Bomb-disposal teams of police and army units need a small robot with a manipulator arm. It goes to a suspect object in a building, a vehicle or on open ground, so that nobody has to walk up to it. Two people carry it from a van, drive it by radio over floors, rubble and stairs, and use it to look at, lift and move the object. They need views ahead, behind, along the gripper and from above the work. If power or radio fails, the drives must stop and the arm must hold its load.

Each unit adds its own sensors and disruptors, which clamp to MIL-STD-1913 rail. Spares are held centrally, so few different pieces are welcome.

| Need | Target or limit |
|---|---|
| Volume | 40 a year |
| Cost to build | EUR 40,000, with its share of tooling |
| Mass | 35 kg ready to run; no single carried load above 25 kg |
| Handholds | 260 N on each |
| Base, arm off, moving parts folded | 750 mm long, 750 mm wide |
| Speed on the flat | at least 7 km/h |
| Climbing | 30° slope without time limit; stairs of 200 mm rise and 280 mm going |
| Payload | 5 kg close in, 1.5 kg at full reach |
| Reach | at least 1.0 m past the front of the base; work up to 90° to either side |
| Gripper | 100 N at the jaws, opening at least 140 mm |
| Running time | 5 h; batteries changed without tools |
| Weather | rain, dust and splashed mud, IP54 |

---

**What the targets ask of the drives**

I aim for 26 kg, but adding up the pieces gives nearer 30 kg, so I size the drives for 30 kg (294 N).

- 30° slope: 294 × 0.5 / 2 × 0.096 m = 7.1 N·m a side on 192 mm wheels.
- Stairs (35.5°): 8.2 N·m a side, for short periods.
- Nose lift by the flippers, with all the weight over the front axle: 294 × 0.44 / 0.865 = 150 N at the tips; × 0.425 = 64 N·m.
- Shoulder at full reach with 1.5 kg: about 60 N·m, of which the payload makes 1.5 × 9.81 × 1.31 = 19. The rest is an estimate.

**Choices that set the layout**

| Question | Chosen | Also weighed | Why it loses |
|---|---|---|---|
| Ground contact | four wheels, a cleated track inboard of each pair | tracks only | the cleats would carry the robot on hard floors too, and wear there |
| Drive to four wheels | two motors at the rear; the tracks drive the front axles | four motors | two more motors, drivers and belts |
| Stairs | two 425 mm flippers on the front axle | wheelbase alone | 440 mm spans one stair pitch (344 mm); 865 mm always spans two |
| Turret drive | worm pair lying flat, housing 34 mm high | the shoulder's joint stood upright | that joint is at least 110 mm long and would lift the arm by 75 mm or more |
| Hull | formed polycarbonate, 3 mm | carbon laminate | lighter, but laid up by hand; the cost limit decides |

The cleats run 10 mm above a flat floor. The wheels roll alone there, and the tracks bite on edges.

**Driving and climbing**

Each 200 W gearmotor gives 4.3 N·m at 440 rpm. A 28:56 toothed belt makes that 8 N·m rated, 16 peak, at 220 rpm: 8.0 km/h. At peak the belt pulls 8 / 0.0223 = 359 N over 12 teeth, 30 N each. An eccentric motor mount slackens and tensions it.

Each axle is hollow 7075 on two 25 × 37 × 7 bearings, 42 mm apart. With the whole weight on one wheel, the outer bearing carries 300 × 174.5 / 42 = 1.2 kN. The axle sees 300 × 132.5 = 40 N·m, or 34 MPa.

The flipper shaft runs through the front axles. Its 4.5 N·m motor and 40:1 worm give 60 N·m at one-third efficiency. That is just short of the 64 N·m above, so a full nose lift runs the motor briefly over its rating. A clutch set to 85 N·m protects the teeth when a flipper lands on its tip.

**A soft hull with hard axles**

A 3 mm polycarbonate wall can't hold bearings in line. Aluminium cheeks and tie rods form a cage at each axle, and screws clamp the hull wall between cheek and bearing carrier. Forming needs 2° of draft, so nylon wedges square up both sides of the wall. The rear cage slides 2 mm each way to suit the track length; a sprung roller takes up the rest.

**Arm axes**

| Axis | Needs | Has, rated / peak |
|---|---|---|
| Turret | 33 N·m, arm level on a 30° side slope (estimate) | 45 / 70 |
| Shoulder | 60 N·m (estimate) | 64 / 120 |
| Elbow | 55 N·m with 5 kg (estimate) | 64 / 120 |
| Wrist pitch | 5 × 9.81 × 0.355 = 17 N·m, plus the hand | 24 / 38 |
| Wrist roll | 2.9 N·m, 5 kg held 60 mm off axis | 3 / 5 |

Shoulder and elbow are the same joint: a frameless motor and a 160:1 strain wave set. The motor gives 0.6 × 160 × 0.7 = 67 N·m, so the reducer sets the rating. The brake holds 0.9 × 160 = 144 N·m. Turret, flippers and wrist share one worm. At the flippers' one-third efficiency, the 2.6 N·m motors of turret and wrist give only 35 and 21 N·m, so the ratings of these two are to be tested. If they fall short, the flippers' 4.5 N·m motor, with the same screws and shaft, must replace them, once room for it is checked. At 4.8° of lead a greased worm may run back, so those motors have brakes too.

The arm tubes are 40 mm with 1.5 mm wall: 120 N·m gives 71 MPa in the plain section and about 214 at the 3 mm screw holes, under the yield of 240.

Swung back over a rear wheel, the upper arm would bring its elbow down on the tyre at about 179° from straight ahead, and on track and deck a few degrees further. The controller stops it at 168°, by the magnet on the joint's output. No hard stop backs this limit up, so it is to be tested before the arm first runs at full speed.

In the hand an M8 × 1 screw pulls two parallelograms shut. It locks by its own friction (2.5° of lead against about 6° in a greased thread), so the grip stays when power goes.

**Pieces at forty robots a year**

| Family | Material | Process | What it asks of the shape |
|---|---|---|---|
| Hull tub | PC | formed in a hollow tool, trimmed | draft, round corners |
| Wheel rims | PA6-GF30 | injection moulded, two slides | even walls, drafted bores |
| Housings, cheeks, carriers | 6061 | milled or turned | cutter radii in corners |
| Deck, axles, the joints' output shafts and gear housings | 7075 | milled or turned | few set-ups |
| Battery cases, bays, camera housings, tensioners | PA12 | nylon powder printing | play round inserted parts |
| Track pulleys, skids, guides | acetal | milled | open profiles |
| Worms | 42CrMo4 | turned, hardened, ground | plain journals |
| Tray, mast arm | 5052 | cut and bent | inside radii no smaller than the sheet's thickness |

Only the tub and the rims, at 160 a year, get forming tools. Tyres, belts, worm wheels, motors, reducers, bearings, cameras, computer, radio and traction drivers are bought. The power board and the joints' boards are made for this robot.

**Power and cables**

Two packs of 25.2 V and 10 Ah hold 504 Wh. Each leaves its bay by two thumb screws, and a rib stops it going in upside down. A red button on the deck cuts the motor supply. One lead feeds the arm from a deck socket. It loops outside turret, shoulder and elbow and runs inside the tubes. In wrist and hand it passes through the hollow shafts and twists there, by 180° each way at most.

**Order of assembly and service**

1. Fit battery bays, tail camera and electronics to the tub, then lower in both axle cages, built on the bench.
2. Fit carriers, axles and flipper shaft; tension the drive belts.
3. Close the deck on its gasket and fit the tensioners.
4. Fit the tracks with the rear cage forward, then wheels and flippers.
5. Clamp the finished arm to the two deck rails with four jaws, plug it in, insert the packs.

The arm comes off by those four jaws and one plug. The rail behind it stays free for the unit's equipment.

**Check against the brief**

| Target | Verdict |
|---|---|
| Mass 35 kg; load 25 kg | to be weighed: goal 26 kg, estimate 30, split 21 and 9 |
| Handholds 260 N | tube met: even as a point load, 260 N × 184 mm / 4 = 12 N·m gives 160 MPa, under the yield of 240; its nylon socket and the bay's screws in the hull wall to be tested |
| Base 750 × 750 mm | met: about 640 long, 746 over the flipper hubs |
| 7 km/h | met: 8.0 |
| 30° slope | to be tested: 7.1 of 8 N·m without payload leaves only 0.9 for rolling and track losses; tyre grip too; if 0.9 is too little, a 13.5:1 gearhead in place of 12:1 gives 9 N·m and still 7.1 km/h |
| Stairs | to be tested; 8.2 N·m is just over the rating, well under peak; rubble too, with the hull 34 mm off the floor |
| 5 kg close in | to be tested: within 650 mm of the shoulder by estimate, and ahead only with the flippers down; the controller has to enforce both |
| 1.5 kg at full reach | to be tested: ahead with the flippers down, which the controller has to enforce too, and to the side by a tipping test; the shoulder's 60 of 64 N·m is an estimate, so the arm must be weighed first |
| Reach 1.0 m | met: 1.2 m to the middle of the grip |
| 90° to either side | missed: the turret turns ±120°, but arm leads brush the antennas in passing; the antenna posts must move aft, to a place still to be worked out from the leads' swing |
| 100 N grip | to be tested: 113 N with jaws shut, the worst place, at 1,320 N in the screw, less friction in the pins; the 1 N·m motor reaches that only with a well-greased thread |
| Opening 140 mm | met: 161 |
| 5 h | to be tested: it allows 101 W on average, and the draw of drives, arm and electronics has still to be added up |
| Tool-free batteries | met, with the flippers swung forward, clear of the bays |
| Stop and hold | on loss of power met at shoulder and elbow, where the brakes hold 144 N·m against 60, and at the grip by its screw; the drives and the arm's other axes have brakes too, but their makers must confirm the holding torques; on loss of radio to be tested: software alone may hang, so a timer on the power board, outside the computer, cuts the motor supply once radio messages have ceased for 0.5 s, or 1.1 m at full speed; the supply returns with the messages, and the drives then wait for a new start command by radio, so that nobody has to walk up to the robot |
| IP54 | to be tested, once the cable entries that are still open (listed below) are sealed; the other seals and gaskets are in place |
| MIL-STD-1913 | met: two rails of 41 slots |
| Four views | to be tested: nose, tail, gripper and mast each have a camera, but what the arm and its load hide must be worked out |
| Cost | not costed: pieces, assembly and tooling must be added up before release; served by the polycarbonate tub, the shared joint and worm, and printed nylon in place of tools |

Side loading is a matter of tipping. With the wheels 235 mm from the middle, the base would resist with 21 × 9.81 × 0.235 = 48 N·m, and I estimate that the arm with 1.5 kg would use 46. Wheels and flippers therefore stand 35 mm further out, on long axles and on rim hubs that reach in to the track pulleys that drive them: 21 × 9.81 × 0.27 = 56 N·m against 46 − 10.5 × 9.81 × 0.035 = 42, to be proved by a tipping test. That makes the base 746 mm wide.

Eight M3 screws hold each arm eye to its joint. Alone they would hold about 30 N·m by friction and bear in shear above that, and might work loose and drop the arm. Four 4 mm dowels on a 60 mm circle take the torque instead. At the brake's 144 N·m each carries 144 / 0.03 / 4 = 1,200 N: 95 MPa in the dowel and 107 MPa on the 2.8 mm that it reaches into the flange. The drive belt's rating needs its maker's confirmation.

**Not yet in the model below**

- antenna posts further aft
- seals round the cables at nose camera, mast, turret encoder, turret motor and grip body

These hold up release.

design.py (build123d, millimetres) builds the pieces and their assembly, and ends with product, the parts list, where each made piece names the folder of its shop programs. Its other words: bodies: what moves as one, the first standing still; joins: how the copies of a body hold; joints: a tree, each at 0 in the pose drawn; stops: copies that meet at the end of a range; loops: pins that close a linkage; couples: gears, screws, belts and cables; rolls: how it runs on the floor; springs: their two ends; cables: drawn only; order: each copy with the way it comes from, and how far; show: about six seconds of the product at work; along: threaded on before the wire is fixed; bends: pressed aside as the other moves; yearly: how many are made in a year; spec: the ratings, loads, sizes and flows of such a product; drives: what moves each axis; tools: tool points with their payload. Part 1 of 5:

FILE: design.py
"""PIAP a wheeled and tracked EOD robot with flippers, a five-axis arm and a camera mast."""

import math
from contextlib import contextmanager

from build123d import *


FLIPPER_UP, TURRET_SWING, UPPER_UP, FORE_UP, HAND_UP, LINK_OPEN = 52, 25, 132.5, 17.5, -4, -6
PAN_TURN, HEAD_DOWN = 39, 25

# Running gear. Along an axle, sizes count outward from the robot's middle plane.
WHEELBASE, AXLE_Z = 440, 96
TYRE_D, TYRE_W, TYRE_Y, BEAD_D, LUGS, LUG_H = 2 * AXLE_Z, 80, 270, 138, 18, 7
TRACK_W, TRACK_Y, TRACK_PITCH, TRACK_TEETH = 36, 170, 10, 46  # T10 belt
TRACK_R = TRACK_TEETH * TRACK_PITCH / (2 * math.pi)
PULLEY_R, GUIDE_R, GUIDE_W = TRACK_R - 0.93, 66, 7
CLEATS, CLEAT_H, CLEAT_T = 25, 12, 8
CHEEK_Y, CHEEK_T, ROD_D = 91, 5, 10
CARRIER_D, CARRIER_FLANGE, CARRIER_FACE, CARRIER_PCD, CARRIER_PILOT = 74, 4, 111.4, 62, 44
WEDGE_W, CAGE_SHIFT = 66, 2
AXLE_D, AXLE_BEARINGS, AXLE_FLANGE, AXLE_END, AXLE_PILOT = 25, (92, 134), 166, 279, 32
WEB_T, PEG_PCD, WHEEL_CAP_PCD, RIM_WEB, RIM_PCD = 8, 44, 25, 257, 92
FRONT_RODS, REAR_RODS = [(-8, 40), (34, 34), (48, -6)], [(35, 40), (35, -40), (-124, 0)]
DRIVE_PITCH, DRIVE_TEETH, DRIVE_LENGTH, DRIVE_Y, DRIVE_DROP = 5, (56, 28), 410, 80, 26  # GT3 5MGT belt
DRIVE_TIPS = [n * DRIVE_PITCH / math.pi - 1.14 for n in DRIVE_TEETH]
DRIVE_HUB_D, DRIVE_RIM_BORE, DRIVE_WEB, DRIVE_WEB_HOLES = 36, 78, 3, 6
DRIVE_FACE, DRIVE_PCD, ECCENTRIC_D, ECCENTRIC_T, ECCENTRIC_THROW, DRIVE_LEG, PINCH_AT = 64, 35, 50, 6, 2.5, 33, (-34, 8)
DRIVE_LEG_D, DRIVE_LEG_ANGLES = 9, (20, -20, -100)
SKID_L, SKID_T, SKID_SCREW = 280, 6.5, 11
TENSION_PIVOT, TENSION_Y, TENSION_Z, TENSION_SCREWS, TENSION_RANGE = (88, 136), 132, 118, (44, 70), (-10, 35)
ROLLER_X, ROLLER_D, ROLLER_W, GUIDE_RIB_R = 120, 26, 11, GUIDE_R + 1
SPRING_FROM, SPRING_TO, SPRING_D, SPRING_WIRE, SPRING_FREE = 42, 82, 14, 1.8, 58

# Flippers
FLIPPER_L, FLIPPER_W, FLIPPER_Y, FLIPPER_T = 425, 25, 353, 4
SHAFT_D, SHAFT_HALF, SHAFT_KEY = 17, 356.5, 345
SECTOR_R, SECTOR_STEP, SECTOR_SLIDE, RING_PCD, TIP_PCD, TIP_SPOKES = 91, 15, 8, 118, 46.5, 20
RETAINER_D, RETAINER_T, RETAINER_PCD = 86, 2.5, 77
GUIDE_SCREWS, GUIDE_OFFSET, END_PLATE_SCREWS = (140, 230, 320), 59, [(0, -12.5), (0, 12.5)]
GEARBOX_Y, GEARBOX_PCD, CLUTCH_PCD, CLUTCH_PIN = 50, 72, 34.5, 27

# Worm drives of flippers, turret and wrist
MODULE, WORM_D, WORM_HALF, WORM_TIP, WORM_BACKLASH = 1.5, 18, 34, 1.05, 0.05
WORM_BEARINGS, WORM_PIN, WHEEL_W, WHEEL_BORE = (-28, 26), -17, 12, 40
HELIX = math.degrees(math.asin(MODULE / WORM_D))
WORM_LEAD = math.pi * MODULE / math.cos(math.radians(HELIX))
BIG_TEETH, WRIST_TEETH = 40, 24
BIG_CENTRE, WRIST_CENTRE = (round(WORM_D / 2 + n * WORM_LEAD / (2 * math.pi), 1) for n in (BIG_TEETH, WRIST_TEETH))
WORM_CAP_SCREWS, GEARMOTOR_PCD, GEARMOTOR_L = (12, 13), 19, 92
SERVO_PCD, HORN_PCD, HORN_H = 29, 14, 6
SMALL_MOTOR_PCD, GRIP_MOTOR_L, ROLL_MOTOR_L = 17, 66, 78

# Hull and deck
HULL_TOP, HULL_BOTTOM, HULL_WALL, HULL_DRAFT, FLANGE_W = 148, 34, 3, 2, 15
NOSE_X, TAIL_X, END_HALF, MID_HALF, WAIST = -48, 495, 105, 133, (90, 116)
GASKET_T, GASKET_FREE, ANCHOR_D, DECK_RIM, DECK_T = 1, 1.5, 6, 2, 5
DECK_Z = HULL_TOP + GASKET_T
DECK_TOP = DECK_Z + DECK_T
SCREW_OUT = 9.5
RAIL_Y, RAIL_X, RAIL_SLOTS, RAIL_SCREW_SLOTS = 55, 225, 41, (-19, -9, 0, 9, 19)
RAIL_W, RAIL_H, SLOT_W, SLOT_PITCH, SLOT_DEPTH = 21.2, 9.4, 5.23, 10.01, 3  # MIL-STD-1913
RAIL_TOP = DECK_TOP + RAIL_H
PANEL_X, SOCKET_PITCH, PANEL_SCREWS = 250, 28, (21, 36)
ANTENNA_AT, POST_H, JACK_H, ANTENNA_L = (142, 124), 48, 4, 239
BUTTON_AT, SPEAKER_X, MICROPHONE_X = (-32, 20), 385, 338
STOP_X, RESISTOR_AT, RESISTOR_HOLE = 432, (240, -83), 15
NOSE_CAMERA, BRACKET_Y, BRACKET_T, BRACKET_SCREWS, TAIL_CAMERA_Z = (-72, 102), 56, 10, (-69, -83), 112
LAMP_X, BEZEL_SCREWS, SNOUT_Z, SNOUT_PLAY, TAIL_SCREW = 27, (15, 13), 24, 0.3, 22
BATTERY_HALF, BATTERY_Y, BATTERY_HIGH, BATTERY_SEAM, EAR_AT = 77.5, (152, 220), 59.5, 4, (89, -6)
KEY_RIB_Z, KEY_RIB_W, KEY_RIB_H = -38, 6, 3
BAY_FACE, BAY_SCREWS, HANDLE_HALF, HANDLE_FOOT, HANDLE_L, HANDLE_LEAN, HANDLE_BEND = 208, [(62, -40), (62, 32)], 92, (196, 20), 95, 36, 25
TRAY_X, TRAY_Z, TRAY_SIZE, TRAY_T, TRAY_LIP, TRAY_FEET, TRAY_WINDOW = 218, 47, (180, 220), 2, 16, (78, 92), (144, 60, 8)
POWER_SIZE, POWER_HOLES = (170, 86), [(x, y) for x in (-80, 10, 80) for y in (-38, 38)]
DRIVERS_AT, COMPUTER_AT, RADIO_AT, UNIT_HOLE = [(38, -72), (38, 72)], (-34, -72), (-34, 72), 29

# Turret
TURRET_X, TURRET_BASE_TOP, TURRET_BEARING_Z, TURRET_WORM_Z, TURRET_TOP = 64, 169, 172, 190, 206
TURRET_R, TURRET_RING_PCD, TURRET_WHEEL_PCD, CLAMP_SLOTS = 39.5, 72.5, 30, (-20, -12)
TURRET_JOURNAL, TURRET_SCREW_Z, KEYWAY_R, MOTOR_INLET = 7.8, 162, 2, 14
FOOT_SCREWS, FOOT_T = [(a, n) for a in (-18, 16) for n in (6.5, 19)], 8

SHOULDER_AHEAD, SHOULDER_Z, UPPER_L = 72, 222, 510
EYE_D, EYE_FACES, EYE_PCD, SOCKET_D, SOCKET_END, TUBE_SEAT = 70, (-59, -14), 58, 44, 85, 40
DOWEL_PCD, DOWEL_L, DOWEL_IN = 60, 10, 7.2
TUBE_D, TUBE_WALL, TUBE_PIN, TUBE_GROMMET = 40, 1.5, 72, 170
SLEEVE_L, SHORT_SLEEVE_L = 70, 40
UPPER_Z = sum(EYE_FACES) / 2
BARREL_D, MOUNT_FACES, MOUNT_D, MOUNT_PILOT, MOUNT_PCD = 76, (-13, -1), 78, 57, 67.5
FLEX_Z, FLEX_PCD, SPLINE_Z, SPLINE_PCD, SPLINE_D, WAVE_RATIO = -8, 24, 13, 62, 70, 160  # size 20 high-torque strain wave set with M5 at its output
STATOR_Z, STATOR_L, BACK_PLATE_Z, BRAKE_Z, BRAKE_L, BRAKE_PCD = 32, 20, 58.5, 61.5, 15, 42
BOARD_Z, BOARD_D, BOARD_T, COVER_SEAL = 79.5, 71, 1.6, (73.7, 14)
COVER_RIM, COVER_END, COVER_DOME, COVER_GLAND, ARM_CABLE = 85, 97, 54, 14, 6.5

# Forearm and wrist
FORE_L, FORE_Y, FORE_Z, BLOCK_HALF, BLOCK_ENDS, BLOCK_SOCKET = 447, 66, 16, 23, (-28, 68), 128
BLOCK_SCREWS, BLOCK_SOCKET_X, FORE_RAIL_X, SHORT_SLOTS, SHORT_SCREW = [(x, y) for x in (3, 63.5) for y in (50, 82)], 41, 101, 4, 15
JUNCTION_X, WRIST_R, WRIST_HALF, WRIST_PCD, WRIST_SOCKET, WRIST_PIN = 275, 28, 17, 48, -74, -60
JUNCTION_SIZE, JUNCTION_SLEEVE, JUNCTION_SCREWS = (31, 36, 18), 95, (14, 14.5)
GUARD_D, GUARD_FACES, WRIST_BARREL_END, HAND_FLANGE, HAND_PCD = 120, (-30, -23), 40, -35, 38

# Hand: z runs toward the jaws, y up
ROLL_DROP, ROLL_PAD, ROLL_R, ROLL_TOP_R, ROLL_CENTRE = 8, 28, 26, 17, 24
ROLL_BACK, ROLL_SPLIT, ROLL_PLATE_T, ROLL_FRONT = -36, 56, 3, 108
ROLL_SCREWS, ROLL_BEARINGS = [(-15.5, 21), (15.5, 21), (-19, -19), (19, -19)], (78, 100)
ROLL_RAIL_Z, ROLL_RAIL_SLOTS, ROLL_RAIL_SCREW = 10, 8, 25
ROLL_MODULE, ROLL_TEETH, ROLL_GEARS = 0.8, (43, 17), (61.5, 69.5)
COLLAR_PIN, COLLAR_CABLE, GRIP_WALL, GRIP_HALF, PLATE_T, LINK_HALF = 117, 125, 130, 11.5, 3, 8
INNER_PIVOT, OUTER_PIVOT, LINK_L, LINK_DRIVE, LINK_W, PULL_L, NUT_PIN = (34, 160), (54, 150), 150, 55, 13, 54, 9.5
LINK_SHUT, LINK_WIDE, JAW_L, JAW_W, PAD_T = -8, 23.5, 80, 26, 3
GRIP_SCREWS, NOSE_BLOCK, NOSE_SCREWS, GRIP_RAIL_Z = [(17, 140), (25, 147)], (200, 254), (222, 246), 166
THRUST_T = 4.5  # thrust ball bearings
THRUST_Z, THRUST_BACK = NOSE_BLOCK[0] - THRUST_T, GRIP_WALL + 4
SIGHT_AT, SIGHT_DOWN, SIGHT_L = (56, 167), 9, 82

# Mast
MAST_FOOT, MAST_LEAN, MAST_HOLES, MAST_W = (-15, 57), 97.5, (0, 18, 122, 138), 26
PAN_D, PAN_FROM, PAN_SEAM, PAN_TO, PAN_PIN, TABLE_T, TABLE_SCREW = 74, 30, 72, 116, 36, 7, 14
TILT_Z, TILT_T, HEAD_HALF, HEAD_ENDS, HEAD_WALL, HEAD_SHIFT, HEAD_BOSS, HEAD_SCREW, LENS_X = 240, 4, 44, (-86, 86), 2.5, 38, 30, 39.6, 6
BEZEL_HALF, BEZEL_FLUTE = 46, 7
HEAD_LAMPS = [(-31, y) for y in (-26, 0, 26)]

PITCHES = {2: 0.4, 2.5: 0.45, 3: 0.5, 4: 0.7, 5: 0.8, 6: 1, 8: 1.25}
CLEAR = {2: 2.4, 2.5: 2.9, 3: 3.4, 4: 4.5, 5: 5.5, 6: 6.6}
CAP_HEAD = {2: 3.8, 2.5: 4.5, 3: 5.5, 4: 7, 5: 8.5, 6: 10}
PILOT = {2.9: 2.3, 4.2: 3.4}
N7, K5 = -0.02, 0.01  # bearing seats in housings and on shafts
X, Y, Z = Vector(1, 0, 0), Vector(0, 1, 0), Vector(0, 0, 1)
UP, DOWN = (Align.CENTER, Align.CENTER, Align.MIN), (Align.CENTER, Align.CENTER, Align.MAX)
CUT = Mode.SUBTRACT


# Features

def polar(r, angle):
    return r * math.cos(math.radians(angle)), r * math.sin(math.radians(angle))


def circle_of(pcd, count, z, start=0):
    return [(*polar(pcd / 2, start + 360 * k / count), z) for k in range(count)]


def corners_of(x, y, z):
    return [(i * x, j * y, z) for i in (-1, 1) for j in (-1, 1)]


def level(spots, z):
    return [(p[0], p[1], z) for p in spots]


def facing(spot, way):
    """A place at spot whose z points along way."""
    way = Vector(way).normalized()
    return Plane(spot, x_dir=(X if abs(way.X) < 0.9 else Y).cross(way).cross(way) * -1, z_dir=way).location


def figure(*corners, mode=Mode.ADD):
    """A polygon in the open sketch; a third number rounds that corner."""
    if sum(a[0] * b[1] - a[1] * b[0] for a, b in zip(corners, corners[1:] + corners[:1])) < 0:
        corners = corners[::-1]
    face = Face(Wire.make_polygon([c[:2] for c in corners]))
    for x, y, r in (c for c in corners if len(c) > 2):
        face = face.fillet_2d(r, [min(face.vertices(), key=lambda v: math.hypot(v.X - x, v.Y - y))])
    add(face, mode=mode)


def both_sides(*half):
    """The corners of an outline that is symmetric about x."""
    return (*half, *((c[0], -c[1], *c[2:]) for c in half[::-1] if c[1]))


def blend(sketch, radius, outside=False):
    """Rounds the inside corners of the open sketch, as a cutter leaves them."""
    faces = sketch.sketch_local.faces()
    filled = lambda v: sum(any(f.is_inside(Vector(v) + Vector(polar(0.2, 15 * k + 4))) for f in faces) for k in range(24))
    fillet([v for v in sketch.vertices() if (filled(v) < 11 if outside else filled(v) > 13)], radius)


def turned(*outline, mode=Mode.ADD):
    """Revolves an outline of (diameter, z) about z; a third number chamfers that corner."""
    spots, points = [Vector(c[0] / 2, c[1]) for c in outline], []
    for k, c in enumerate(outline):
        beside = (spots[k - 1], spots[(k + 1) % len(spots)])
        points += [spots[k] + (b - spots[k]).normalized() * c[2] for b in beside] if len(c) > 2 else [spots[k]]
    revolve(Face(Wire.make_polygon([(p.X, 0, p.Y) for p in points])), Axis.Z, mode=mode)


def post(spots, way, d, length, mode=Mode.ADD):
    with Locations(*(facing(p, way) for p in spots)):
        Cylinder(d / 2, length, align=UP, mode=mode)


def block(xs, ys, zs, mode=Mode.ADD):
    with Locations((sum(xs) / 2, sum(ys) / 2, sum(zs) / 2)):
        Box(*(abs(b - a) for a, b in (xs, ys, zs)), mode=mode)


def drill(spots, way, d, depth, lead_in=0.0):
    """Holes in a face that looks along way."""
    with Locations(*(facing(p, way) for p in spots)):
        Cylinder(d / 2, depth, align=DOWN, mode=CUT)
        if lead_in:
            Cone(d / 2, d / 2 + lead_in, lead_in, align=DOWN, mode=CUT)


def tap(spots, way, m, depth, blind=True):
    drill(spots, way, m, depth)
    if blind:
        drill(spots, way, round(m - PITCHES[m], 2), depth + 3 * PITCHES[m])


def counterbore(spots, way, m, depth, sunk):
    drill(spots, way, CLEAR[m], depth)
    drill(spots, way, CAP_HEAD[m] + 0.5, sunk)


def countersink(spots, way, m, depth):
    drill(spots, way, CLEAR[m], depth, (2.24 * m - CLEAR[m]) / 2)


def key_seat(spot, way, along, width, length, depth):
    with BuildSketch(Plane(spot, x_dir=along, z_dir=way)) as seat:
        SlotOverall(length, width)
    extrude(seat.sketch, amount=-depth, mode=CUT)


def rim_of(part, way, at):
    """The outer edges of the faces that look along way at that height."""
    flat = [f for f in part.faces().filter_by(GeomType.PLANE) if f.normal_at().dot(way) > 0.999 and abs(f.center().dot(way) - at) < 1e-4]
    return [e for f in flat for e in f.outer_wire().edges()]


def gear_face(module, teeth, backlash, turn=0.0):
    """Involute teeth of 20 degrees, one of them on x before the turn."""
    pitch = module * teeth / 2
    base, root, tip = pitch * math.cos(math.radians(20)), pitch - 1.25 * module, pitch + module
    involute = lambda r: math.tan(a := math.acos(min(base / r, 1))) - a
    half = lambda r: math.degrees((math.pi * module - 2 * backlash) / (4 * pitch) + involute(pitch) - involute(r))
    edges = []
    for k in range(teeth):
        at = lambda r, side, k=k: polar(r, turn + 360 * k / teeth + side * half(r))
        edges += [Edge.make_three_point_arc(at(root, -1), at(pitch, -1), at(tip, -1)), Edge.make_three_point_arc(at(tip, -1), at(tip, 0), at(tip, 1)),
                  Edge.make_three_point_arc(at(tip, 1), at(pitch, 1), at(root, 1)), Edge.make_line(at(root, 1), at(root, -1, k + 1))]
    return Face(Wire(edges))


def worm_teeth(teeth, centre, turn=0):
    """A throated wheel, centred on z = 0. Each section keeps what a right-handed worm leaves of it as the two roll together."""
    pitch, core, crest = teeth * WORM_LEAD / (2 * math.pi), WORM_D / 2 - 1.25 * MODULE, WORM_D / 2 + 1.2 * MODULE

    def flank(z, r, side):
        angles = []
        for k in range(61):
            at = crest - k * (crest - core) / 60
            near = math.sqrt(at**2 - z**2)
            if centre - near < r + 1e-9:
                along = math.atan2(z, near) * WORM_LEAD / (2 * math.pi) + side * (WORM_TIP / 2 - WORM_BACKLASH + (at - core) * math.tan(math.radians(20)))
                roll = math.acos(min((centre - near) / r, 1))
                angles += [side * (s * roll - (s * r * math.sin(roll) - along) / pitch) for s in (-1, 1)]
        return side * math.degrees(min(angles))

    sections = []
    for z in (k * WHEEL_W / 4 for k in range(-2, 3)):
        root, tip, edges = centre - math.sqrt(crest**2 - z**2), pitch + MODULE, []
        flanks = [[(r, flank(z, r, side)) for r in (root + (tip - root) * k / 4 for k in range(5))][::-side] for side in (-1, 1)]
        for k in range(teeth):
            rising, falling, following = ([Vector(*polar(r, turn + angle + 360 * n / teeth), z) for r, angle in points] for points, n in ((flanks[0], k), (flanks[1], k), (flanks[0], k + 1)))
            edges += [Edge.make_spline(rising), Edge.make_line(rising[-1], falling[0]), Edge.make_spline(falling), Edge.make_line(falling[-1], following[0])]
        sections.append(Wire(edges))
    add(Solid.make_loft(sections))


def belt_grooves(radius, teeth, mouth, floor, depth, corner, z, width, turn=0):
    """Cuts the grooves of a toothed pulley, one of them on y before the turn."""
    flare = (mouth - floor) / (2 * depth)
    with BuildSketch(mode=Mode.PRIVATE) as groove:
        figure(*both_sides((1, mouth / 2 + flare), (-depth, floor / 2, corner)))
    with BuildSketch(Plane.XY.offset(z)) as grooves:
        with PolarLocations(radius, teeth, 90 + turn):
            add(groove.sketch)
    extrude(grooves.sketch, amount=width, mode=CUT)


def track_grooves(z, width):
    belt_grooves(PULLEY_R, TRACK_TEETH, 6.57, 4.15, 2.6, 1.5, z, width)  # T10


def spoke_windows(inner, outer, count, spoke, corner, z, depth):
    with BuildSketch(mode=Mode.PRIVATE) as window:
        Circle(outer)
        Circle(inner, mode=CUT)
        apex = spoke / 2 / math.sin(math.pi / count)
        dx, dy = polar(3 * outer, 180 / count)
        figure((apex, 0), (apex + dx, -dy), (apex + dx, dy), mode=Mode.INTERSECT)
        fillet(window.vertices().filter_by(lambda v: abs(v.Y) > 0.01), corner)
    with BuildSketch(Plane.XY.offset(z)) as windows:
        with PolarLocations(0, count):
            add(window.sketch)
    extrude(windows.sketch, amount=depth, mode=CUT)


class Loop:
    """The pitch line of a belt: round a pulley at the origin and a second one on x, clockwise from the top of the first."""

    def __init__(self, r1, r2, centres):
        self.r1, self.r2, self.centres = r1, r2, centres
        self.lean = math.asin((r1 - r2) / centres)
        self.run = centres * math.cos(self.lean)
        self.wrap = r2 * (math.pi - 2 * self.lean)
        self.length = 2 * self.run + self.wrap + r1 * (math.pi + 2 * self.lean)

    def at(self, s, out=0.0):
        s %= self.length
        if s < self.run + self.wrap:
            x, r, angle, on = (0, self.r1, math.pi / 2 - self.lean, s) if s < self.run else (self.centres, self.r2, math.pi / 2 - self.lean - (s - self.run) / self.r2, 0)
        else:
            s -= self.run + self.wrap
            x, r, angle, on = (self.centres, self.r2, self.lean - math.pi / 2, s) if s < self.run else (0, self.r1, self.lean - math.pi / 2 - (s - self.run) / self.r1, 0)
        return x + (r + out) * math.cos(angle) + on * math.sin(angle), (r + out) * math.sin(angle) - on * math.cos(angle)

    def face(self, out):
        a, b, c, d = (self.at(s, out) for s in (0, self.run, self.run + self.wrap, 2 * self.run + self.wrap))
        return Face(Wire([Edge.make_line(b, a), Edge.make_three_point_arc(a, (-self.r1 - out, 0), d), Edge.make_line(d, c), Edge.make_three_point_arc(c, (self.centres + self.r2 + out, 0), b)]))

    def toothed(self, pitch, first, land, tooth):
        return [self.at(first + k * pitch + u, -land - deep) for k in range(round(self.length / pitch)) for u, deep in [(-u, deep) for u, deep in tooth] + tooth[::-1]]

    def turns(self, pitch, first):
        """How far each pulley is turned so that its grooves meet the teeth."""
        return [-math.degrees(self.lean + along / r) for along, r in ((first % pitch - pitch, self.r1), ((first - self.run) % pitch, self.r2))]


def drive_loop():
    radii, centres = [n * DRIVE_PITCH / (2 * math.pi) for n in DRIVE_TEETH], DRIVE_LENGTH / 3
    for _ in range(20):
        centres += (DRIVE_LENGTH - Loop(*radii, centres).length) / 2
    return Loop(*radii, centres)


TRACK_LOOP, FLIPPER_LOOP, DRIVE_LOOP = Loop(TRACK_R, TRACK_R, WHEELBASE), Loop(TRACK_R, TRACK_R, FLIPPER_L), drive_loop()
FLIPPER_FIRST = math.radians(180 - FLIPPER_UP) * TRACK_R % TRACK_PITCH
DRIVE_ANGLE = 180 + math.degrees(math.asin(DRIVE_DROP / DRIVE_LOOP.centres))


def worm_frame(centre):
    """The worm's place beside a wheel on z: it runs along -x, with its motor toward +x."""
    return Plane((0, -centre, 0), x_dir=Z, z_dir=-X).location


def moved(place, spots):
    return [(place * Pos(*p)).position for p in spots]


def aimed(place, way):
    return (place * Pos(*way)).position - place.position


def worm_room(place, side):
    """The bore for a worm and its two bearings, the holes of its cap, the wall that its motor is screwed to,
    and in the face that lies at side a port for its cross pin and its grease."""
    way = aimed(place, Z)
    drill(moved(place, [(0, 0, WORM_HALF)]), way, 28, WORM_HALF - WORM_BEARINGS[0], 0.5)
    drill(moved(place, [(0, 0, WORM_HALF)]), way, 25, 2 * WORM_HALF - 4)
    tap(moved(place, corners_of(*WORM_CAP_SCREWS, WORM_HALF)), way, 3, 6)
    drill(moved(place, [(0, 0, -WORM_HALF)]), -way, 12, 5)
    drill(moved(place, circle_of(GEARMOTOR_PCD, 4, -WORM_HALF, 45)), -way, CLEAR[3], 5)
    tap(moved(place, [(-side, 0, WORM_PIN)]), -aimed(place, X), 4, side - 13, blind=False)


# Standard parts

def cap_screw(m, length):
    with BuildPart() as screw:
        turned((0, -length), (m, -length, 0.12 * m), (m, 0), (CAP_HEAD[m], 0), (CAP_HEAD[m], m, 0.1 * m), (0, m))
        with BuildSketch(Plane.XY.offset(m)):
            RegularPolygon(0.4 * m, 6, major_radius=False)
        extrude(amount=-0.55 * m, mode=CUT)
    return screw.part


def button_screw(m, length):
    with BuildPart() as screw:
        turned((0, -length), (m, -length, 0.12 * m), (m, 0), (1.9 * m, 0), (1.9 * m, 0.08 * m), (1.72 * m, 0.22 * m), (0.78 * m, 0.55 * m), (0, 0.55 * m))
        with BuildSketch(Plane.XY.offset(0.55 * m)):
            RegularPolygon(0.31 * m, 6, major_radius=False)
        extrude(amount=-0.35 * m, mode=CUT)
    return screw.part


def flat_screw(m, length):
    with BuildPart() as screw:
        turned((0, -length), (m, -length, 0.1 * m), (m, -0.62 * m), (2.24 * m, 0), (0, 0))
        with BuildSketch():
            RegularPolygon(0.31 * m, 6, major_radius=False)
        extrude(amount=-0.4 * m, mode=CUT)
    return screw.part


def hex_screw(m, length):
    with BuildPart() as screw:
        turned((0, -length), (m, -length, 0.12 * m), (m, 0), (0, 0))
        hexagon(1.75 * m, 0, 0.7 * m)
    return screw.part


def tapping_screw(d, length):
    with BuildPart() as screw:
        turned((0, -length), (0.2 * d, -length), (d, 0.8 * d - length), (d, 0), (1.9 * d, 0), (1.9 * d, 0.48 * d), (1.24 * d, 0.83 * d), (0, 0.83 * d))
    return screw.part


def set_screw(m, length):
    with BuildPart() as screw:
        turned((0, -length), (m, -length, 0.12 * m), (m, 0), (0, 0))
        with BuildSketch():
            RegularPolygon(0.25 * m, 6, major_radius=False)
        extrude(amount=-0.5 * m, mode=CUT)
    return screw.part


def thumb_screw(m, length):
    with BuildPart() as screw:
        turned((0, -length), (m, -length, 0.12 * m), (m, 0), (2 * m, 0), (2 * m, m), (4 * m, m, 0.4), (4 * m, 1.9 * m, 0.4), (0, 1.9 * m))
    return screw.part


def sleeve(bore, d, length):
    """Rings, bushes, seals, pins, magnets and windows, standing on z = 0."""
    with BuildPart() as part:
        turned((bore, 0), (d, 0), (d, length), (bore, length))
    return part.part


def inner_ring(bore, d, width):
    with BuildPart() as ring:
        outside = bore + 0.32 * (d - bore)
        turned((bore, 0, 0.3), (outside, 0), (outside, width), (bore, width, 0.3))
    return ring.part


def outer_ring(bore, d, width):
    with BuildPart() as ring:
        inside = bore + 0.32 * (d - bore) + 0.5
        turned((inside, 0), (d, 0, 0.3), (d, width, 0.3), (inside, width))
    return ring.part


def circlip(groove, d, thick):
    with BuildPart() as clip:
        turned((groove, 0), (d, 0), (d, thick), (groove, thick))
        block((0, d), (-1, 1), (0, thick), CUT)
    return clip.part


def parallel_key(width, length):
    with BuildPart() as key:
        with BuildSketch():
            SlotOverall(length, width)
        extrude(amount=width)
    return key.part


def hexagon(flats, z, height):
    with BuildSketch(Plane.XY.offset(z)) as outline:
        RegularPolygon(flats / 2, 6, major_radius=False)
    extrude(outline.sketch, amount=height)


def make_anchor_nut():
    with BuildPart() as nut:
        shank = HULL_WALL + GASKET_T  # the deck is screwed down on its end
        turned((4, -shank), (ANCHOR_D, -shank, 0.3), (ANCHOR_D, 0), (10.5, 0), (10.5, 1), (7, 1), (7, 2.2, 0.4), (4, 2.2))
    return nut.part


def make_clinch_nut():
    with BuildPart() as nut:
        turned((3, -0.9), (4.2, -0.9), (4.2, 0), (6.3, 0), (6.3, 1.5), (3, 1.5))
    return nut.part


def thin_nut(m, flats, height=3):
    with BuildPart() as nut:
        hexagon(flats, 0, height)
        drill([(0, 0, height)], Z, m, height)
    return nut.part


def insert(m, length):
    with BuildPart() as part:
        turned((m, 0), (m + 1, 0), (m + 1, -length), (m, -length))
    return part.part


def o_ring(bore, cord):
    with BuildPart() as ring:
        Torus((bore + cord) / 2, cord / 2)
    return ring.part


def make_gland():
    with BuildPart() as gland:
        hexagon(11, 0, 3)
        turned((0, -6), (8, -6), (8, 3), (10.5, 3), (10.5, 11), (8, 13), (0, 13))
        drill([(0, 0, 13)], Z, 5.4, 19)
    return gland.part


def make_large_gland():
    with BuildPart() as gland:
        hexagon(14, 0, 3)
        turned((0, -6), (12, -6), (12, 3), (13.5, 3), (13.5, 12), (10, 15), (0, 15))
        drill([(0, 0, 15)], Z, 7, 21)
    return gland.part


def make_grommet():
    with BuildPart() as grommet:
        turned((7, -3.6), (11.6, -3.6, 0.6), (11.6, -2.5), (10, -2.5), (10, 0.2), (14, 0.2), (14, 2, 0.8), (7, 2))
    return grommet.part


# Hull

def hull_plan(grow):
    """The outline of the hull's wall at its top, grown outward."""
    skew = grow * math.tan(math.atan2(MID_HALF - END_HALF, WAIST[1] - WAIST[0]) / 2)
    end, mid = END_HALF + grow, MID_HALF + grow
    return both_sides((NOSE_X - grow, end, 14 + grow), (WAIST[0] - skew, end, 20 - grow), (WAIST[1] - skew, mid, 20 + grow),
                      (WHEELBASE - WAIST[1] + skew, mid, 20 + grow), (WHEELBASE - WAIST[0] + skew, end, 20 - grow), (TAIL_X + grow, end, 14 + grow))


def wall_in(z):
    """How far the drafted wall stands in at that height."""
    return (HULL_TOP - z) * math.tan(math.radians(HULL_DRAFT))


def wall_way(x, y):
    return (Vector(x, y, 0) + Z * -math.tan(math.radians(HULL_DRAFT))).normalized()


EDGE_SCREWS = [(x, s * (y + SCREW_OUT)) for x, y in ((-15, END_HALF), (150, MID_HALF), (220, MID_HALF), (290, MID_HALF), (385, END_HALF), (465, END_HALF)) for s in (-1, 1)] \
    + [(NOSE_X - SCREW_OUT, 0), (TAIL_X + SCREW_OUT, -60), (TAIL_X + SCREW_OUT, 60)]
TENSION_HOLES = [(x, s * (END_HALF + SCREW_OUT)) for x in TENSION_SCREWS for s in (-1, 1)]
BAY_HOLES = [(i * x, MID_HALF - wall_in(AXLE_Z + z), z) for x, z in BAY_SCREWS for i in (-1, 1)]
TAIL_WALL = Plane((TAIL_X - wall_in(TAIL_CAMERA_Z), 0, TAIL_CAMERA_Z), x_dir=Y, z_dir=wall_way(1, 0)).location
NOSE_GLAND = (NOSE_X + wall_in(NOSE_CAMERA[1] + 26), -80, NOSE_CAMERA[1] + 26)
CARRIER_SCREWS = circle_of(CARRIER_PCD, 4, 0, 45)
BAYS = [Pos(WHEELBASE / 2, 0, AXLE_Z) * Rot(0, 0, turn) for turn in (180, 0)]


def hull_form(inset, flange):
    """The tub as a solid, inset from its outside, under a flat of that width."""
    with BuildPart() as form:
        with BuildSketch(Plane.XY.offset(HULL_TOP)):
            figure(*hull_plan(-inset))
        extrude(amount=HULL_BOTTOM + inset - HULL_TOP, taper=HULL_DRAFT)
        fillet(form.faces().sort_by(Axis.Z)[0].edges(), 9 - inset)
        neck = HULL_TOP - HULL_WALL + inset
        block((NOSE_X - flange, TAIL_X + flange), (-MID_HALF - flange, MID_HALF + flange), (neck, HULL_TOP + 1))
        underside = max(form.faces().filter_by(lambda f: abs(f.center().Z - neck) < 1e-4), key=lambda f: f.area)
        fillet(underside.inner_wires()[0].edges(), 2 + inset)
    return form.part


def make_hull_tub():
    with BuildPart() as tub:
        add(hull_form(0, FLANGE_W + 5))
        add(hull_form(HULL_WALL, FLANGE_W + 6), mode=CUT)
        with BuildSketch():
            figure(*hull_plan(FLANGE_W))
        extrude(amount=HULL_TOP, mode=Mode.INTERSECT)
        drill(level(EDGE_SCREWS + TENSION_HOLES, HULL_TOP), Z, ANCHOR_D + 0.1, HULL_WALL + 1)
        drill(moved(Pos(TRAY_X, 0), corners_of(*TRAY_FEET, HULL_BOTTOM)), -Z, CLEAR[4], HULL_WALL + 1)
        for s, bay in zip((-1, 1), BAYS):
            for x, shift in ((0, 0), (WHEELBASE, 2 * CAGE_SHIFT)):  # the rear cage slides in its ports to suit the tracks' length
                side = Plane((x, s * END_HALF, AXLE_Z), x_dir=X, z_dir=Y * s)
                with BuildSketch(side):
                    SlotOverall(CARRIER_PILOT + 0.4 + shift, CARRIER_PILOT + 0.4) if shift else Circle(CARRIER_PILOT / 2 + 0.2)
                extrude(amount=-10, mode=CUT)
                drill(moved(side.location, CARRIER_SCREWS), Y * s, CLEAR[5] + shift, 10)
            drill(moved(bay, BAY_HOLES), wall_way(0, s), CLEAR[4], HULL_WALL + 1)
            drill(moved(bay, [(0, MID_HALF - wall_in(AXLE_Z), 0)]), wall_way(0, s), 14, HULL_WALL + 1)
        drill(moved(TAIL_WALL, [(s * TAIL_SCREW, 0, 0) for s in (-1, 1)]), wall_way(1, 0), CLEAR[4], HULL_WALL + 1)
        drill([TAIL_WALL.position], wall_way(1, 0), 8, HULL_WALL + 1)
        drill([NOSE_GLAND], wall_way(-1, 0), 8.2, HULL_WALL + 1)
    return tub.part


def make_deck_gasket():
    """Closed-cell foam, squeezed by a third."""
    with BuildPart() as gasket:
        with BuildSketch():
            figure(*hull_plan(FLANGE_W))
            figure(*hull_plan(2), mode=CUT)
        extrude(amount=GASKET_FREE)
        drill(level(EDGE_SCREWS + TENSION_HOLES, GASKET_FREE), Z, ANCHOR_D + 0.5, GASKET_FREE)
    return gasket.part


RAIL_SCREWS = [(k * SLOT_PITCH + math.copysign(SLOT_PITCH / 2, k), 0) for k in RAIL_SCREW_SLOTS]
BRACKET_HOLES = [(x, s * (BRACKET_Y + BRACKET_T / 2)) for x in BRACKET_SCREWS for s in (-1, 1)]
BUTTONS = [(BUTTON_AT[0], s * BUTTON_AT[1]) for s in (-1, 1)]
RESISTOR_SCREWS = [(RESISTOR_AT[0] + s * RESISTOR_HOLE, RESISTOR_AT[1]) for s in (-1, 1)]
ANTENNAS = [(ANTENNA_AT[0], s * ANTENNA_AT[1]) for s in (-1, 1)]


def make_deck_cover():
    with BuildPart() as deck:
        with BuildSketch() as plan:
            figure(*hull_plan(FLANGE_W))
            for s in (-1, 1):
                figure((NOSE_X, s * (BRACKET_Y - 3)), (-92, s * (BRACKET_Y - 3), 4), (-92, s * (BRACKET_Y + 13), 4), (NOSE_X, s * (BRACKET_Y + 30)))
            blend(plan, 6)
        extrude(amount=DECK_RIM)
        with BuildSketch():
            figure(*both_sides((4, 100, 10), (84, 100, 20), (116, 136, 14), (324, 136, 14), (378, 74, 20), (460, 74, 10)))
        extrude(amount=DECK_T)
        chamfer(rim_of(deck.part, Z, DECK_T), 2)
        with BuildSketch():  # pockets between the ribs
            for x, length in ((45, 66), (117, 66), (189, 66), (317, 72), (406, 94)):
                with Locations((x, 0)):
                    RectangleRounded(length, 92, 9)
            with Locations(*((x, s * 97) for x in (183, 240, 297) for s in (-1, 1) if (x, s) != (RESISTOR_AT[0], -1))):
                RectangleRounded(53, 66, 9)
            with Locations((RESISTOR_AT[0], -114)):
                RectangleRounded(53, 32, 9)
        extrude(amount=DECK_T - 1.5, mode=CUT)
        with BuildSketch():
            with Locations((PANEL_X, 0)):
                RectangleRounded(28, 82, 7)
        extrude(amount=DECK_T, mode=CUT)
        drill(level(EDGE_SCREWS + TENSION_HOLES + BRACKET_HOLES, DECK_RIM), Z, CLEAR[4], DECK_RIM)
        drill(level(BUTTONS, DECK_RIM), Z, 16.2, DECK_RIM)
        drill([(STOP_X, 0, DECK_T)], Z, 16.2, DECK_T)
        tap(level(RESISTOR_SCREWS, DECK_T), Z, 4, DECK_T, blind=False)
        tap([(RAIL_X + x, s * RAIL_Y, DECK_T) for x, _ in RAIL_SCREWS for s in (-1, 1)], Z, 4, DECK_T, blind=False)
        tap(moved(Pos(PANEL_X, 0), corners_of(*PANEL_SCREWS, DECK_T)), Z, 3, DECK_T, blind=False)
        tap(level(ANTENNAS, DECK_T), Z, 8, DECK_T, blind=False)
        drill([*moved(Pos(SPEAKER_X, 0), [(0, 0, DECK_T), *circle_of(12, 6, DECK_T), *circle_of(24, 12, DECK_T)]), (MICROPHONE_X, 0, DECK_T)], Z, 2.4, DECK_T)
    return deck.part


RAIL_SECTION = [(7.8, 0), (7.8, 3.4), (RAIL_W / 2, 6.2), (RAIL_W / 2, 6.8), (8, RAIL_H)]  # MIL-STD-1913
RAIL_SECTION += [(-y, z) for y, z in RAIL_SECTION[::-1]]


def rail_length(slots):
    return round((slots + 1) * SLOT_PITCH - SLOT_W, 1)


def rail(slots, screws, m):
    with BuildPart() as part:
        with BuildSketch(Plane.YZ):
            figure(*RAIL_SECTION)
        extrude(amount=rail_length(slots) / 2, both=True)
        with Locations((0, 0, RAIL_H)), GridLocations(SLOT_PITCH, 0, slots, 1):
            Box(SLOT_W, 2 * RAIL_W, SLOT_DEPTH, align=DOWN, mode=CUT)
        counterbore(level(screws, RAIL_H), Z, m, RAIL_H, 6)
    return part.part


SHORT_SCREWS = [(s * SHORT_SCREW, 0) for s in (-1, 1)]


def make_deck_rail():
    return rail(RAIL_SLOTS, RAIL_SCREWS, 4)


def make_short_rail():
    return rail(SHORT_SLOTS, SHORT_SCREWS, 2.5)


ROLL_RAIL_SCREWS = [(s * ROLL_RAIL_SCREW, 0) for s in (-1, 1)]


def make_roll_rail():
    return rail(ROLL_RAIL_SLOTS, ROLL_RAIL_SCREWS, 2.5)


SOCKETS = [(0, k * SOCKET_PITCH) for k in (-1, 0, 1)]


def make_connector_panel():
    with BuildPart() as panel:
        with BuildSketch():
            RectangleRounded(52, 86, 5)
        extrude(amount=2)
        drill(level(SOCKETS, 2), Z, 16.2, 2)
        drill(corners_of(*PANEL_SCREWS, 2), Z, CLEAR[3], 2)
    return panel.part


def make_antenna_post():
    with BuildPart() as part:
        turned((4.2, -DECK_T - 4), (8, -DECK_T - 4, 0.8), (8, -1.6), (6.7, -1.6), (6.7, 0), (16, 0, 0.4), (16, POST_H, 0.6), (10, POST_H), (10, POST_H - 10), (9, POST_H - 10), (9, POST_H - 16), (4.2, POST_H - 16))
    return part.part


def make_antenna_jack():
    """TNC, 7/16-28: the coaxial lead enters through the stud, and the socket contact stands in its insulator."""
    with BuildPart() as jack:
        hexagon(14, 0, JACK_H)
        turned((3, -8), (10, -8, 0.5), (10, JACK_H), (11.1, JACK_H), (11.1, JACK_H + 10, 0.4), (8.3, JACK_H + 10), (8.3, JACK_H + 2), (4.7, JACK_H + 2), (4.7, JACK_H + 7), (1.4, JACK_H + 7), (1.4, JACK_H + 2), (0, JACK_H + 2), (0, -4), (3, -4))
    return jack.part


def make_antenna():
    """With a TNC plug, 7/16-28."""
    with BuildPart() as antenna:
        turned((0, 3), (1.35, 3), (1.35, 10), (11.1, 10), (11.1, 3), (14.5, 3, 0.5), (14.5, 18), (11, 20), (12, 34), (8, 134), (5, 154), (5, ANTENNA_L - 14), (6.5, ANTENNA_L - 12), (6.5, ANTENNA_L, 1.5), (0, ANTENNA_L))
    return antenna.part


def make_brake_resistor():
    with BuildPart() as resistor:
        with BuildSketch():
            RectangleRounded(2 * RESISTOR_HOLE + 8, 25, 3)
        extrude(amount=2)
        block((-10, 10), (-12.5, 12.5), (2, 12))
        drill([(s * RESISTOR_HOLE, 0, 2) for s in (-1, 1)], Z, CLEAR[4], 2)
    return resistor.part


def make_socket():
    with BuildPart() as socket:
        turned((0, -14), (16, -14), (16, 0), (24, 0), (24, 3), (20, 3), (20, 13, 0.5), (14, 13), (14, 6), (0, 6))
        block((5.8, 7.2), (-1, 1), (6, 13))
    return socket.part


def make_socket_cap():
    with BuildPart() as cap:
        turned((20, 3.5), (25, 3.5, 0.5), (25, 16, 1), (0, 16), (0, 13), (20, 13))
    return cap.part


def make_plug():
    with BuildPart() as plug:
        turned((20, 3.5), (25, 3.5, 0.5), (25, 22, 1), (19, 22), (19, 38), (13, 44), (9.5, 60), (7, 60), (7, 24), (0, 24), (0, 13), (20, 13))
    return plug.part


def make_switch_body():
    with BuildPart() as body:
        turned((0, -24), (14, -24), (14, -10), (16, -10), (16, 0), (19, 0), (19, 4, 1), (10, 4), (10, -4), (0, -4))
    return body.part


def switch_button(d):
    with BuildPart() as button:
        turned((0, -1), (9.9, -1), (9.9, 8), (d, 8), (d, 15, 1.5), (0, 15))
    return button.part


def make_pilot_lamp():
    with BuildPart() as lamp:
        turned((0, -24), (14, -24), (14, -10), (16, -10), (16, 0), (19, 0), (19, 4, 1), (15, 4), (15, 11, 2), (0, 11))
    return lamp.part


def make_front_cheek():
    with BuildPart() as cheek:
        with BuildSketch():
            figure((-34, -36, 14), (56, -36, 20), (56, 47, 12), (-34, 47, 18))
            Circle(CARRIER_PILOT / 2 + 0.1, mode=CUT)
            for rod, way in zip(FRONT_RODS, (90, 90, 0)):  # open slots: the gearbox lifts out with its rods
                with Locations(Pos(*rod) * Rot(0, 0, way) * Pos(10, 0)):
                    SlotCenterToCenter(20, CLEAR[4], mode=CUT)
        extrude(amount=CHEEK_T)
        tap(level(CARRIER_SCREWS, CHEEK_T), Z, 5, CHEEK_T, blind=False)
    return cheek.part


DRIVE_MOTOR = Rot(0, 0, DRIVE_ANGLE) * Pos(DRIVE_LOOP.centres, 0)
ECCENTRIC = DRIVE_MOTOR * Pos(0, -ECCENTRIC_THROW)
DRIVE_LEGS = [polar(DRIVE_LEG, angle) for angle in DRIVE_LEG_ANGLES]  # all outside the belt


def make_rear_cheek():
    x, y = REAR_RODS[0]
    with BuildPart() as cheek:
        with BuildSketch():
            figure((x + 7, y + 10, 7), (10, 38, 20), (-20, 38, 20), (-131, 11, 8), (-135, -26, 20), (-128, -51, 8), (10, -38, 20), (x + 7, -y - 10, 7))
            Circle(CARRIER_PILOT / 2 + 0.1, mode=CUT)
            figure((-38, 24, 5), (-74, 12, 5), (-74, -32, 5), (-38, -29, 5), mode=CUT)
        extrude(amount=CHEEK_T)
        drill(level(REAR_RODS, CHEEK_T) + moved(ECCENTRIC, level(DRIVE_LEGS, CHEEK_T)), Z, CLEAR[4], CHEEK_T)
        drill(moved(DRIVE_MOTOR, [(0, 0, CHEEK_T)]), Z, 30, CHEEK_T)
        tap(level(CARRIER_SCREWS, CHEEK_T), Z, 5, CHEEK_T, blind=False)
    return cheek.part


def make_wall_wedge():
    """Evens out the wall's draft. One lies between cheek and wall, and one upside down between wall and carrier."""
    middle, rise = END_HALF - wall_in(AXLE_Z) - HULL_WALL - CHEEK_Y - CHEEK_T, WEDGE_W / 2 * math.tan(math.radians(HULL_DRAFT))
    with BuildPart() as wedge:
        with BuildSketch(Plane.YZ):
            figure((-WEDGE_W / 2, 0), (WEDGE_W / 2, 0), (WEDGE_W / 2, middle + rise), (-WEDGE_W / 2, middle - rise))
        extrude(amount=WEDGE_W / 2, both=True)
        with BuildSketch():
            RectangleRounded(WEDGE_W, WEDGE_W, 12)
        extrude(amount=10, mode=Mode.INTERSECT)
        drill([(0, 0, 0)], -Z, CARRIER_PILOT + 0.4, 10)
        drill(CARRIER_SCREWS, -Z, CLEAR[5], 10)
    return wedge.part


def make_tie_rod():
    with BuildPart() as rod:
        post([(0, 0, -CHEEK_Y)], Z, ROD_D, 2 * CHEEK_Y)
        for way in (Z, -Z):
            tap([way * CHEEK_Y], way, 4, 10)
    return rod.part

def make_motor_bracket():
    """A slit clamp on three legs, about the middle of the eccentric."""
    (x, half), top = PINCH_AT, DRIVE_FACE + ECCENTRIC_T
    with BuildPart() as bracket:
        with BuildSketch(Plane.XY.offset(top - 8)) as ring:
            Circle(ECCENTRIC_D / 2 + 3.5)
            with Locations(*(Rot(0, 0, angle) * Pos(DRIVE_LEG / 2, 0) for angle in DRIVE_LEG_ANGLES)):
                SlotCenterToCenter(DRIVE_LEG, DRIVE_LEG_D)
            figure(*both_sides((0, half), (x - 4.5, half, 2)))
            blend(ring, 3.2)
        extrude(amount=8)
        post(level(DRIVE_LEGS, top), Z, DRIVE_LEG_D, CHEEK_Y - top)
        drill([(0, 0, top - 8)], -Z, ECCENTRIC_D, 8, 0.5)
        block((x - 5, 0), (-1.6, 1.6), (top - 8, top), CUT)
        drill([(x, half, top - 4)], Y, CLEAR[4], 2 * half)
        tap(level(DRIVE_LEGS, CHEEK_Y), Z, 4, 9)
    return bracket.part


def make_motor_eccentric():
    """Turned in its clamp, it moves the motor by twice its throw: slack to put the belt on, and then its tension."""
    motor, top = Pos(0, ECCENTRIC_THROW), DRIVE_FACE + ECCENTRIC_T
    with BuildPart() as eccentric:
        turned((0, DRIVE_FACE), (ECCENTRIC_D - 0.03, DRIVE_FACE), (ECCENTRIC_D - 0.03, top, 0.5), (0, top))
        drill(moved(motor, [(0, 0, DRIVE_FACE)]), -Z, 26, ECCENTRIC_T, 0.5)
        counterbore(moved(motor, circle_of(DRIVE_PCD, 4, top, 45)), Z, 4, ECCENTRIC_T, 4)
    return eccentric.part


def make_drive_motor():
    with BuildPart() as motor:
        turned((10.2, 2), (25.95, 2), (25.95, 0), (42, 0, 0.5), (42, -42), (40, -42), (40, -102), (42, -102), (42, -122, 1), (0, -122), (0, -4), (10.2, -4))
        drill(circle_of(DRIVE_PCD, 4, 0, 45), Z, 4, 8)
    return motor.part


def make_drive_motor_shaft():
    with BuildPart() as shaft:
        turned((0, -3.8), (10, -3.8), (10, 26, 0.5), (0, 26))
        block((0, 6.2), (-1.49, 1.49), (8, 24))  # key 3 x 3
    return shaft.part


def drive_grooves(d, teeth, width, turn=0):
    belt_grooves(d / 2, teeth, 3.9, 2.3, 2, 0.9, -width / 2, width, turn)  # 5MGT


def make_axle_pulley():
    """It has no flanges, and slides into the belt from the side."""
    d, hub, rim, web = DRIVE_TIPS[0], DRIVE_HUB_D, DRIVE_RIM_BORE, DRIVE_WEB / 2
    with BuildPart() as pulley:
        turned((AXLE_D, -9), (hub, -9), (hub, -web), (rim, -web), (rim, -9), (d, -9), (d, 9), (rim, 9), (rim, web), (hub, web), (hub, 9), (28.5, 9), (28.5, 12), (AXLE_D, 12))
        drive_grooves(d, DRIVE_TEETH[0], 18, DRIVE_ANGLE + DRIVE_LOOP.turns(DRIVE_PITCH, 0)[0])
        drill(circle_of((hub + rim) / 2, DRIVE_WEB_HOLES, web), Z, 14, DRIVE_WEB)
        block((-2.5, 2.5), (0, AXLE_D / 2 + 2.3), (-9, 12), CUT)
    return pulley.part


def make_motor_pulley():
    """Its two flanges guide the belt."""
    d = DRIVE_TIPS[1]
    with BuildPart() as pulley:
        turned((10, -9), (d + 5, -9), (d + 5, -8), (d, -8), (d, 8), (d + 5, 8), (d + 5, 9), (10, 9))
        drive_grooves(d, DRIVE_TEETH[1], 16)
        block((0, 6.4), (-1.5, 1.5), (-9, 9), CUT)
        drill([(0, d / 2, 0)], Y, 4, d / 2)
    return pulley.part


def make_drive_belt():
    with BuildPart() as belt:
        with BuildSketch(Plane.XY.offset(-7.5)):
            add(DRIVE_LOOP.face(1.3))
            figure(*DRIVE_LOOP.toothed(DRIVE_PITCH, 0, 0.55, [(1.6, 0), (0.7, 1.9)]), mode=CUT)
        extrude(amount=15)
    return belt.part


# Axles, wheels and tracks

def make_bearing_carrier():
    (inner, outer), bore, under = AXLE_BEARINGS, 37 + N7, CARRIER_FACE - CARRIER_FLANGE
    with BuildPart() as carrier:
        turned((bore, inner - 0.5, 0.4), (CARRIER_PILOT, inner - 0.5, 0.5), (CARRIER_PILOT, under), (CARRIER_D, under), (CARRIER_D, CARRIER_FACE, 0.6),
               (42, CARRIER_FACE), (42, outer + 14, 0.8), (bore, outer + 14, 0.5), (bore, outer), (34.5, outer), (34.5, inner + 7), (bore, inner + 7))
        drill(level(CARRIER_SCREWS, CARRIER_FACE), Z, CLEAR[5], CARRIER_FLANGE)
    return carrier.part


def axle(end, clip, bore):
    """A hollow axle; clip is the outer flank of its circlip groove, and bore that of the bush seats in its ends."""
    shoulder, flange, pilot = AXLE_BEARINGS[1] + 7, AXLE_FLANGE, AXLE_PILOT - 0.05
    with BuildPart() as part:
        turned((17.5, end), (AXLE_D, end, 0.6), (AXLE_D, clip - 1.3), (23.9, clip - 1.3), (23.9, clip), (AXLE_D, clip), (AXLE_D, shoulder), (28, shoulder, 0.5), (28, flange - 8),
               (52, flange - 8, 1), (52, flange, 0.5), (pilot, flange), (pilot, flange + 20, 1), (24, flange + 20),
               (24, AXLE_END - 17), (pilot - 1.65, AXLE_END - 17, 1), (pilot - 1.65, AXLE_END, 0.8), (17.5, AXLE_END))
        drill([(0, 0, end)], -Z, bore, 15, 0.4)
        drill([(0, 0, AXLE_END)], Z, bore, 17, 0.4)
        tap(circle_of(PEG_PCD, 4, flange), Z, 5, 8, blind=False)
        tap(circle_of(WHEEL_CAP_PCD, 4, AXLE_END, 45), Z, 3, 8)
    return part.part


def make_front_axle():
    with BuildPart() as part:
        add(axle(AXLE_BEARINGS[0] - 4, AXLE_BEARINGS[0], 19))
        drill([(0, 0, AXLE_END)], Z, 19.5, 2, 0.4)  # for the O-ring on the flipper shaft
    return part.part


def make_rear_axle():
    with BuildPart() as part:
        add(axle(DRIVE_Y - 13, DRIVE_Y - 9, 17.5))
        key_seat((0, AXLE_D / 2, DRIVE_Y), Y, Z, 5, 16, 2.8)
    return part.part


def make_track_pulley():
    half, d, web = TRACK_W / 2, 2 * PULLEY_R, WEB_T / 2
    with BuildPart() as pulley:
        turned((AXLE_PILOT, -web, 0.5), (126, -web), (126, -web - 2), (134, -web - 2), (134, -half, 0.8), (d, -half), (d, -GUIDE_W / 2), (2 * GUIDE_R, -GUIDE_W / 2), (2 * GUIDE_R, GUIDE_W / 2), (d, GUIDE_W / 2),
               (d, half), (134, half, 0.8), (134, web + 2), (126, web + 2), (126, web), (AXLE_PILOT, web))
        track_grooves(-half, TRACK_W)
        spoke_windows(29, 59, 8, 8, 4.5, -web, WEB_T)
        drill(circle_of(PEG_PCD, 4, web), Z, CLEAR[5], WEB_T)
    return pulley.part


RIM_FACES, RIM_BOSSES = (TYRE_Y - TYRE_W / 2 + 1, TYRE_Y + TYRE_W / 2), circle_of(RIM_PCD, 8, RIM_WEB)


def make_rim():
    (inner, outer), seat, under, end = RIM_FACES, AXLE_FLANGE + WEB_T, RIM_WEB - 3.5, AXLE_END + 0.2
    with BuildPart() as rim:
        # the bore narrows outward, and is closest to the axle at the outer end of each of its two lands
        turned((AXLE_PILOT + 0.3, seat, 0.4), (57, seat, 0.5), (58.5, under, 1), (BEAD_D - 5.7, under, 0.6), (BEAD_D - 5, inner), (BEAD_D + 6, inner, 0.8), (BEAD_D + 6, inner + 2.8), (BEAD_D, inner + 3),
               (BEAD_D, outer - 4), (BEAD_D + 6, outer - 3.8), (BEAD_D + 6, outer, 1), (BEAD_D - 4.5, outer, 0.6), (BEAD_D - 5.7, RIM_WEB, 0.6), (38.6, RIM_WEB, 0.8), (37.5, end), (AXLE_PILOT - 1.6, end))
        with BuildPart(mode=CUT):  # the pulley's screw heads stand between the pairs of ribs and drive the wheel
            turned((PEG_PCD - 8.8, seat), (PEG_PCD + 8.8, seat), (PEG_PCD + 7.3, under), (PEG_PCD - 7.3, under))
            with BuildSketch(Plane.XZ, Plane.YZ):
                for s in (-1, 1):
                    figure((s * 4.4, seat), (s * 6.2, seat), (s * 7, under), (s * 3.6, under))
            extrude(amount=30, both=True, mode=CUT)
        with Locations(*level(RIM_BOSSES, under)):
            Cone(4, 4.2, 10.5, align=DOWN)
        drill(RIM_BOSSES, Z, PILOT[4.2], 11.5)
    return rim.part


def make_wheel_cap():
    with BuildPart() as cap:
        turned((18, 0), (44, 0, 0.4), (44, 3, 1), (18, 3, 0.4))
        drill(circle_of(WHEEL_CAP_PCD, 4, 3, 45), Z, CLEAR[3], 3)
    return cap.part


def make_tyre():
    half, bead = TYRE_W / 2, BEAD_D / 2
    floor, lug = TYRE_D / 2 - LUG_H, [(-20, -3), (-13, -7), (9, 17, 30), (20, half + 1), (7, half + 1), (-1, 19, 30)]
    with BuildPart() as tyre:
        with BuildSketch(Plane.XZ):
            figure(*both_sides((bead, half - 4), (bead + 3.2, half - 4), (bead + 4.5, half - 1.2), (floor - 4, half - 1.2, 8), (floor, 12, 40)))
        revolve(axis=Axis.Z)
        for k in range(2 * LUGS):
            with BuildSketch(Plane.YZ.rotated((0, 0, 180 * k / LUGS)).offset(bead + 9)):
                figure(*((c[0], c[1] * (-1) ** k, *c[2:]) for c in lug))
        extrude(amount=30)
        with BuildSketch(Plane.XZ):
            figure(*both_sides((0, half + 2), (bead - 1, half + 2), (bead - 1, half), (TYRE_D / 2 - 4, half, 11), (TYRE_D / 2, 12, 40)))
        revolve(axis=Axis.Z, mode=Mode.INTERSECT)
    return tyre.part


def cleated_belt(loop, width, first):
    with BuildPart() as belt:
        with BuildSketch(Plane.XY.offset(-width / 2)):
            add(loop.face(1.3))
            for k in range(CLEATS):
                s = (k + 0.5) * loop.length / CLEATS
                figure(loop.at(s - CLEAT_T / 2 - 1, 0.5), loop.at(s - CLEAT_T / 2 + 1, CLEAT_H + 1), loop.at(s + CLEAT_T / 2 - 1, CLEAT_H + 1), loop.at(s + CLEAT_T / 2 + 1, 0.5))
            figure(*loop.toothed(TRACK_PITCH, first, 0.88, [(2.5, 0), (1.3, 2.4)]), mode=CUT)
        extrude(amount=width)
        with BuildSketch(Plane.XY.offset(-2.5)):  # the guide rib
            add(loop.face(0))
            add(loop.face(GUIDE_RIB_R - TRACK_R), mode=CUT)
        extrude(amount=5)
    return belt.part


def make_track():
    return cleated_belt(TRACK_LOOP, TRACK_W, 0)


def make_flipper_belt():
    return cleated_belt(FLIPPER_LOOP, FLIPPER_W, FLIPPER_FIRST)


SKID_HOLES = [(i * EAR_AT[0], j * SKID_SCREW) for i in (-1, 1) for j in (-1, 1)]


def make_track_skid():
    with BuildPart() as skid:
        with BuildSketch():
            RectangleRounded(SKID_L, TRACK_W, 6)
        extrude(amount=SKID_T - 0.5)
        chamfer(rim_of(skid.part, Z, SKID_T - 0.5), 2)
        block((-SKID_L, SKID_L), (-GUIDE_W / 2, GUIDE_W / 2), (SKID_T - 3.5, SKID_T), CUT)
        counterbore(level(SKID_HOLES, SKID_T - 0.5), Z, 3, SKID_T, 3)
    return skid.part


ROLLER_AT, LEVER_Y = (ROLLER_X, AXLE_Z + GUIDE_RIB_R - ROLLER_D / 2), 124


def tension_bracket(side):
    under, (x, z), face = HULL_TOP - HULL_WALL, TENSION_PIVOT, LEVER_Y - 0.3
    with BuildPart() as bracket:
        with BuildSketch(Plane.XZ.offset(-109)):
            figure((37, under), (x + 5, under), (x + 5, z - 9, 4), (37, z - 9, 2))
        extrude(amount=109 - face)
        with BuildSketch(Plane.XZ.offset(-118)):
            figure((28, under - 6, 4), (60, under - 6), (60, z - 9), (38, TENSION_Z - 8, 2), (28, TENSION_Z - 8, 2))
        extrude(amount=118 - face)
        block((28, 38), (120, TENSION_Y + 9), (TENSION_Z - 8, TENSION_Z + 12))
        block((x - 19, x - 10), (120, LEVER_Y + 7), (z - 9, z - 3))  # the lever's tail stops on it
        drill([(a, END_HALF + SCREW_OUT, under) for a in TENSION_SCREWS], Z, 5, 10)
        drill([(38, TENSION_Y, TENSION_Z)], X, 7, 10)
        drill([(x, face, z)], Y, 6, 13)
        if side < 0:
            mirror(about=Plane.XZ, mode=Mode.REPLACE)
    return bracket.part
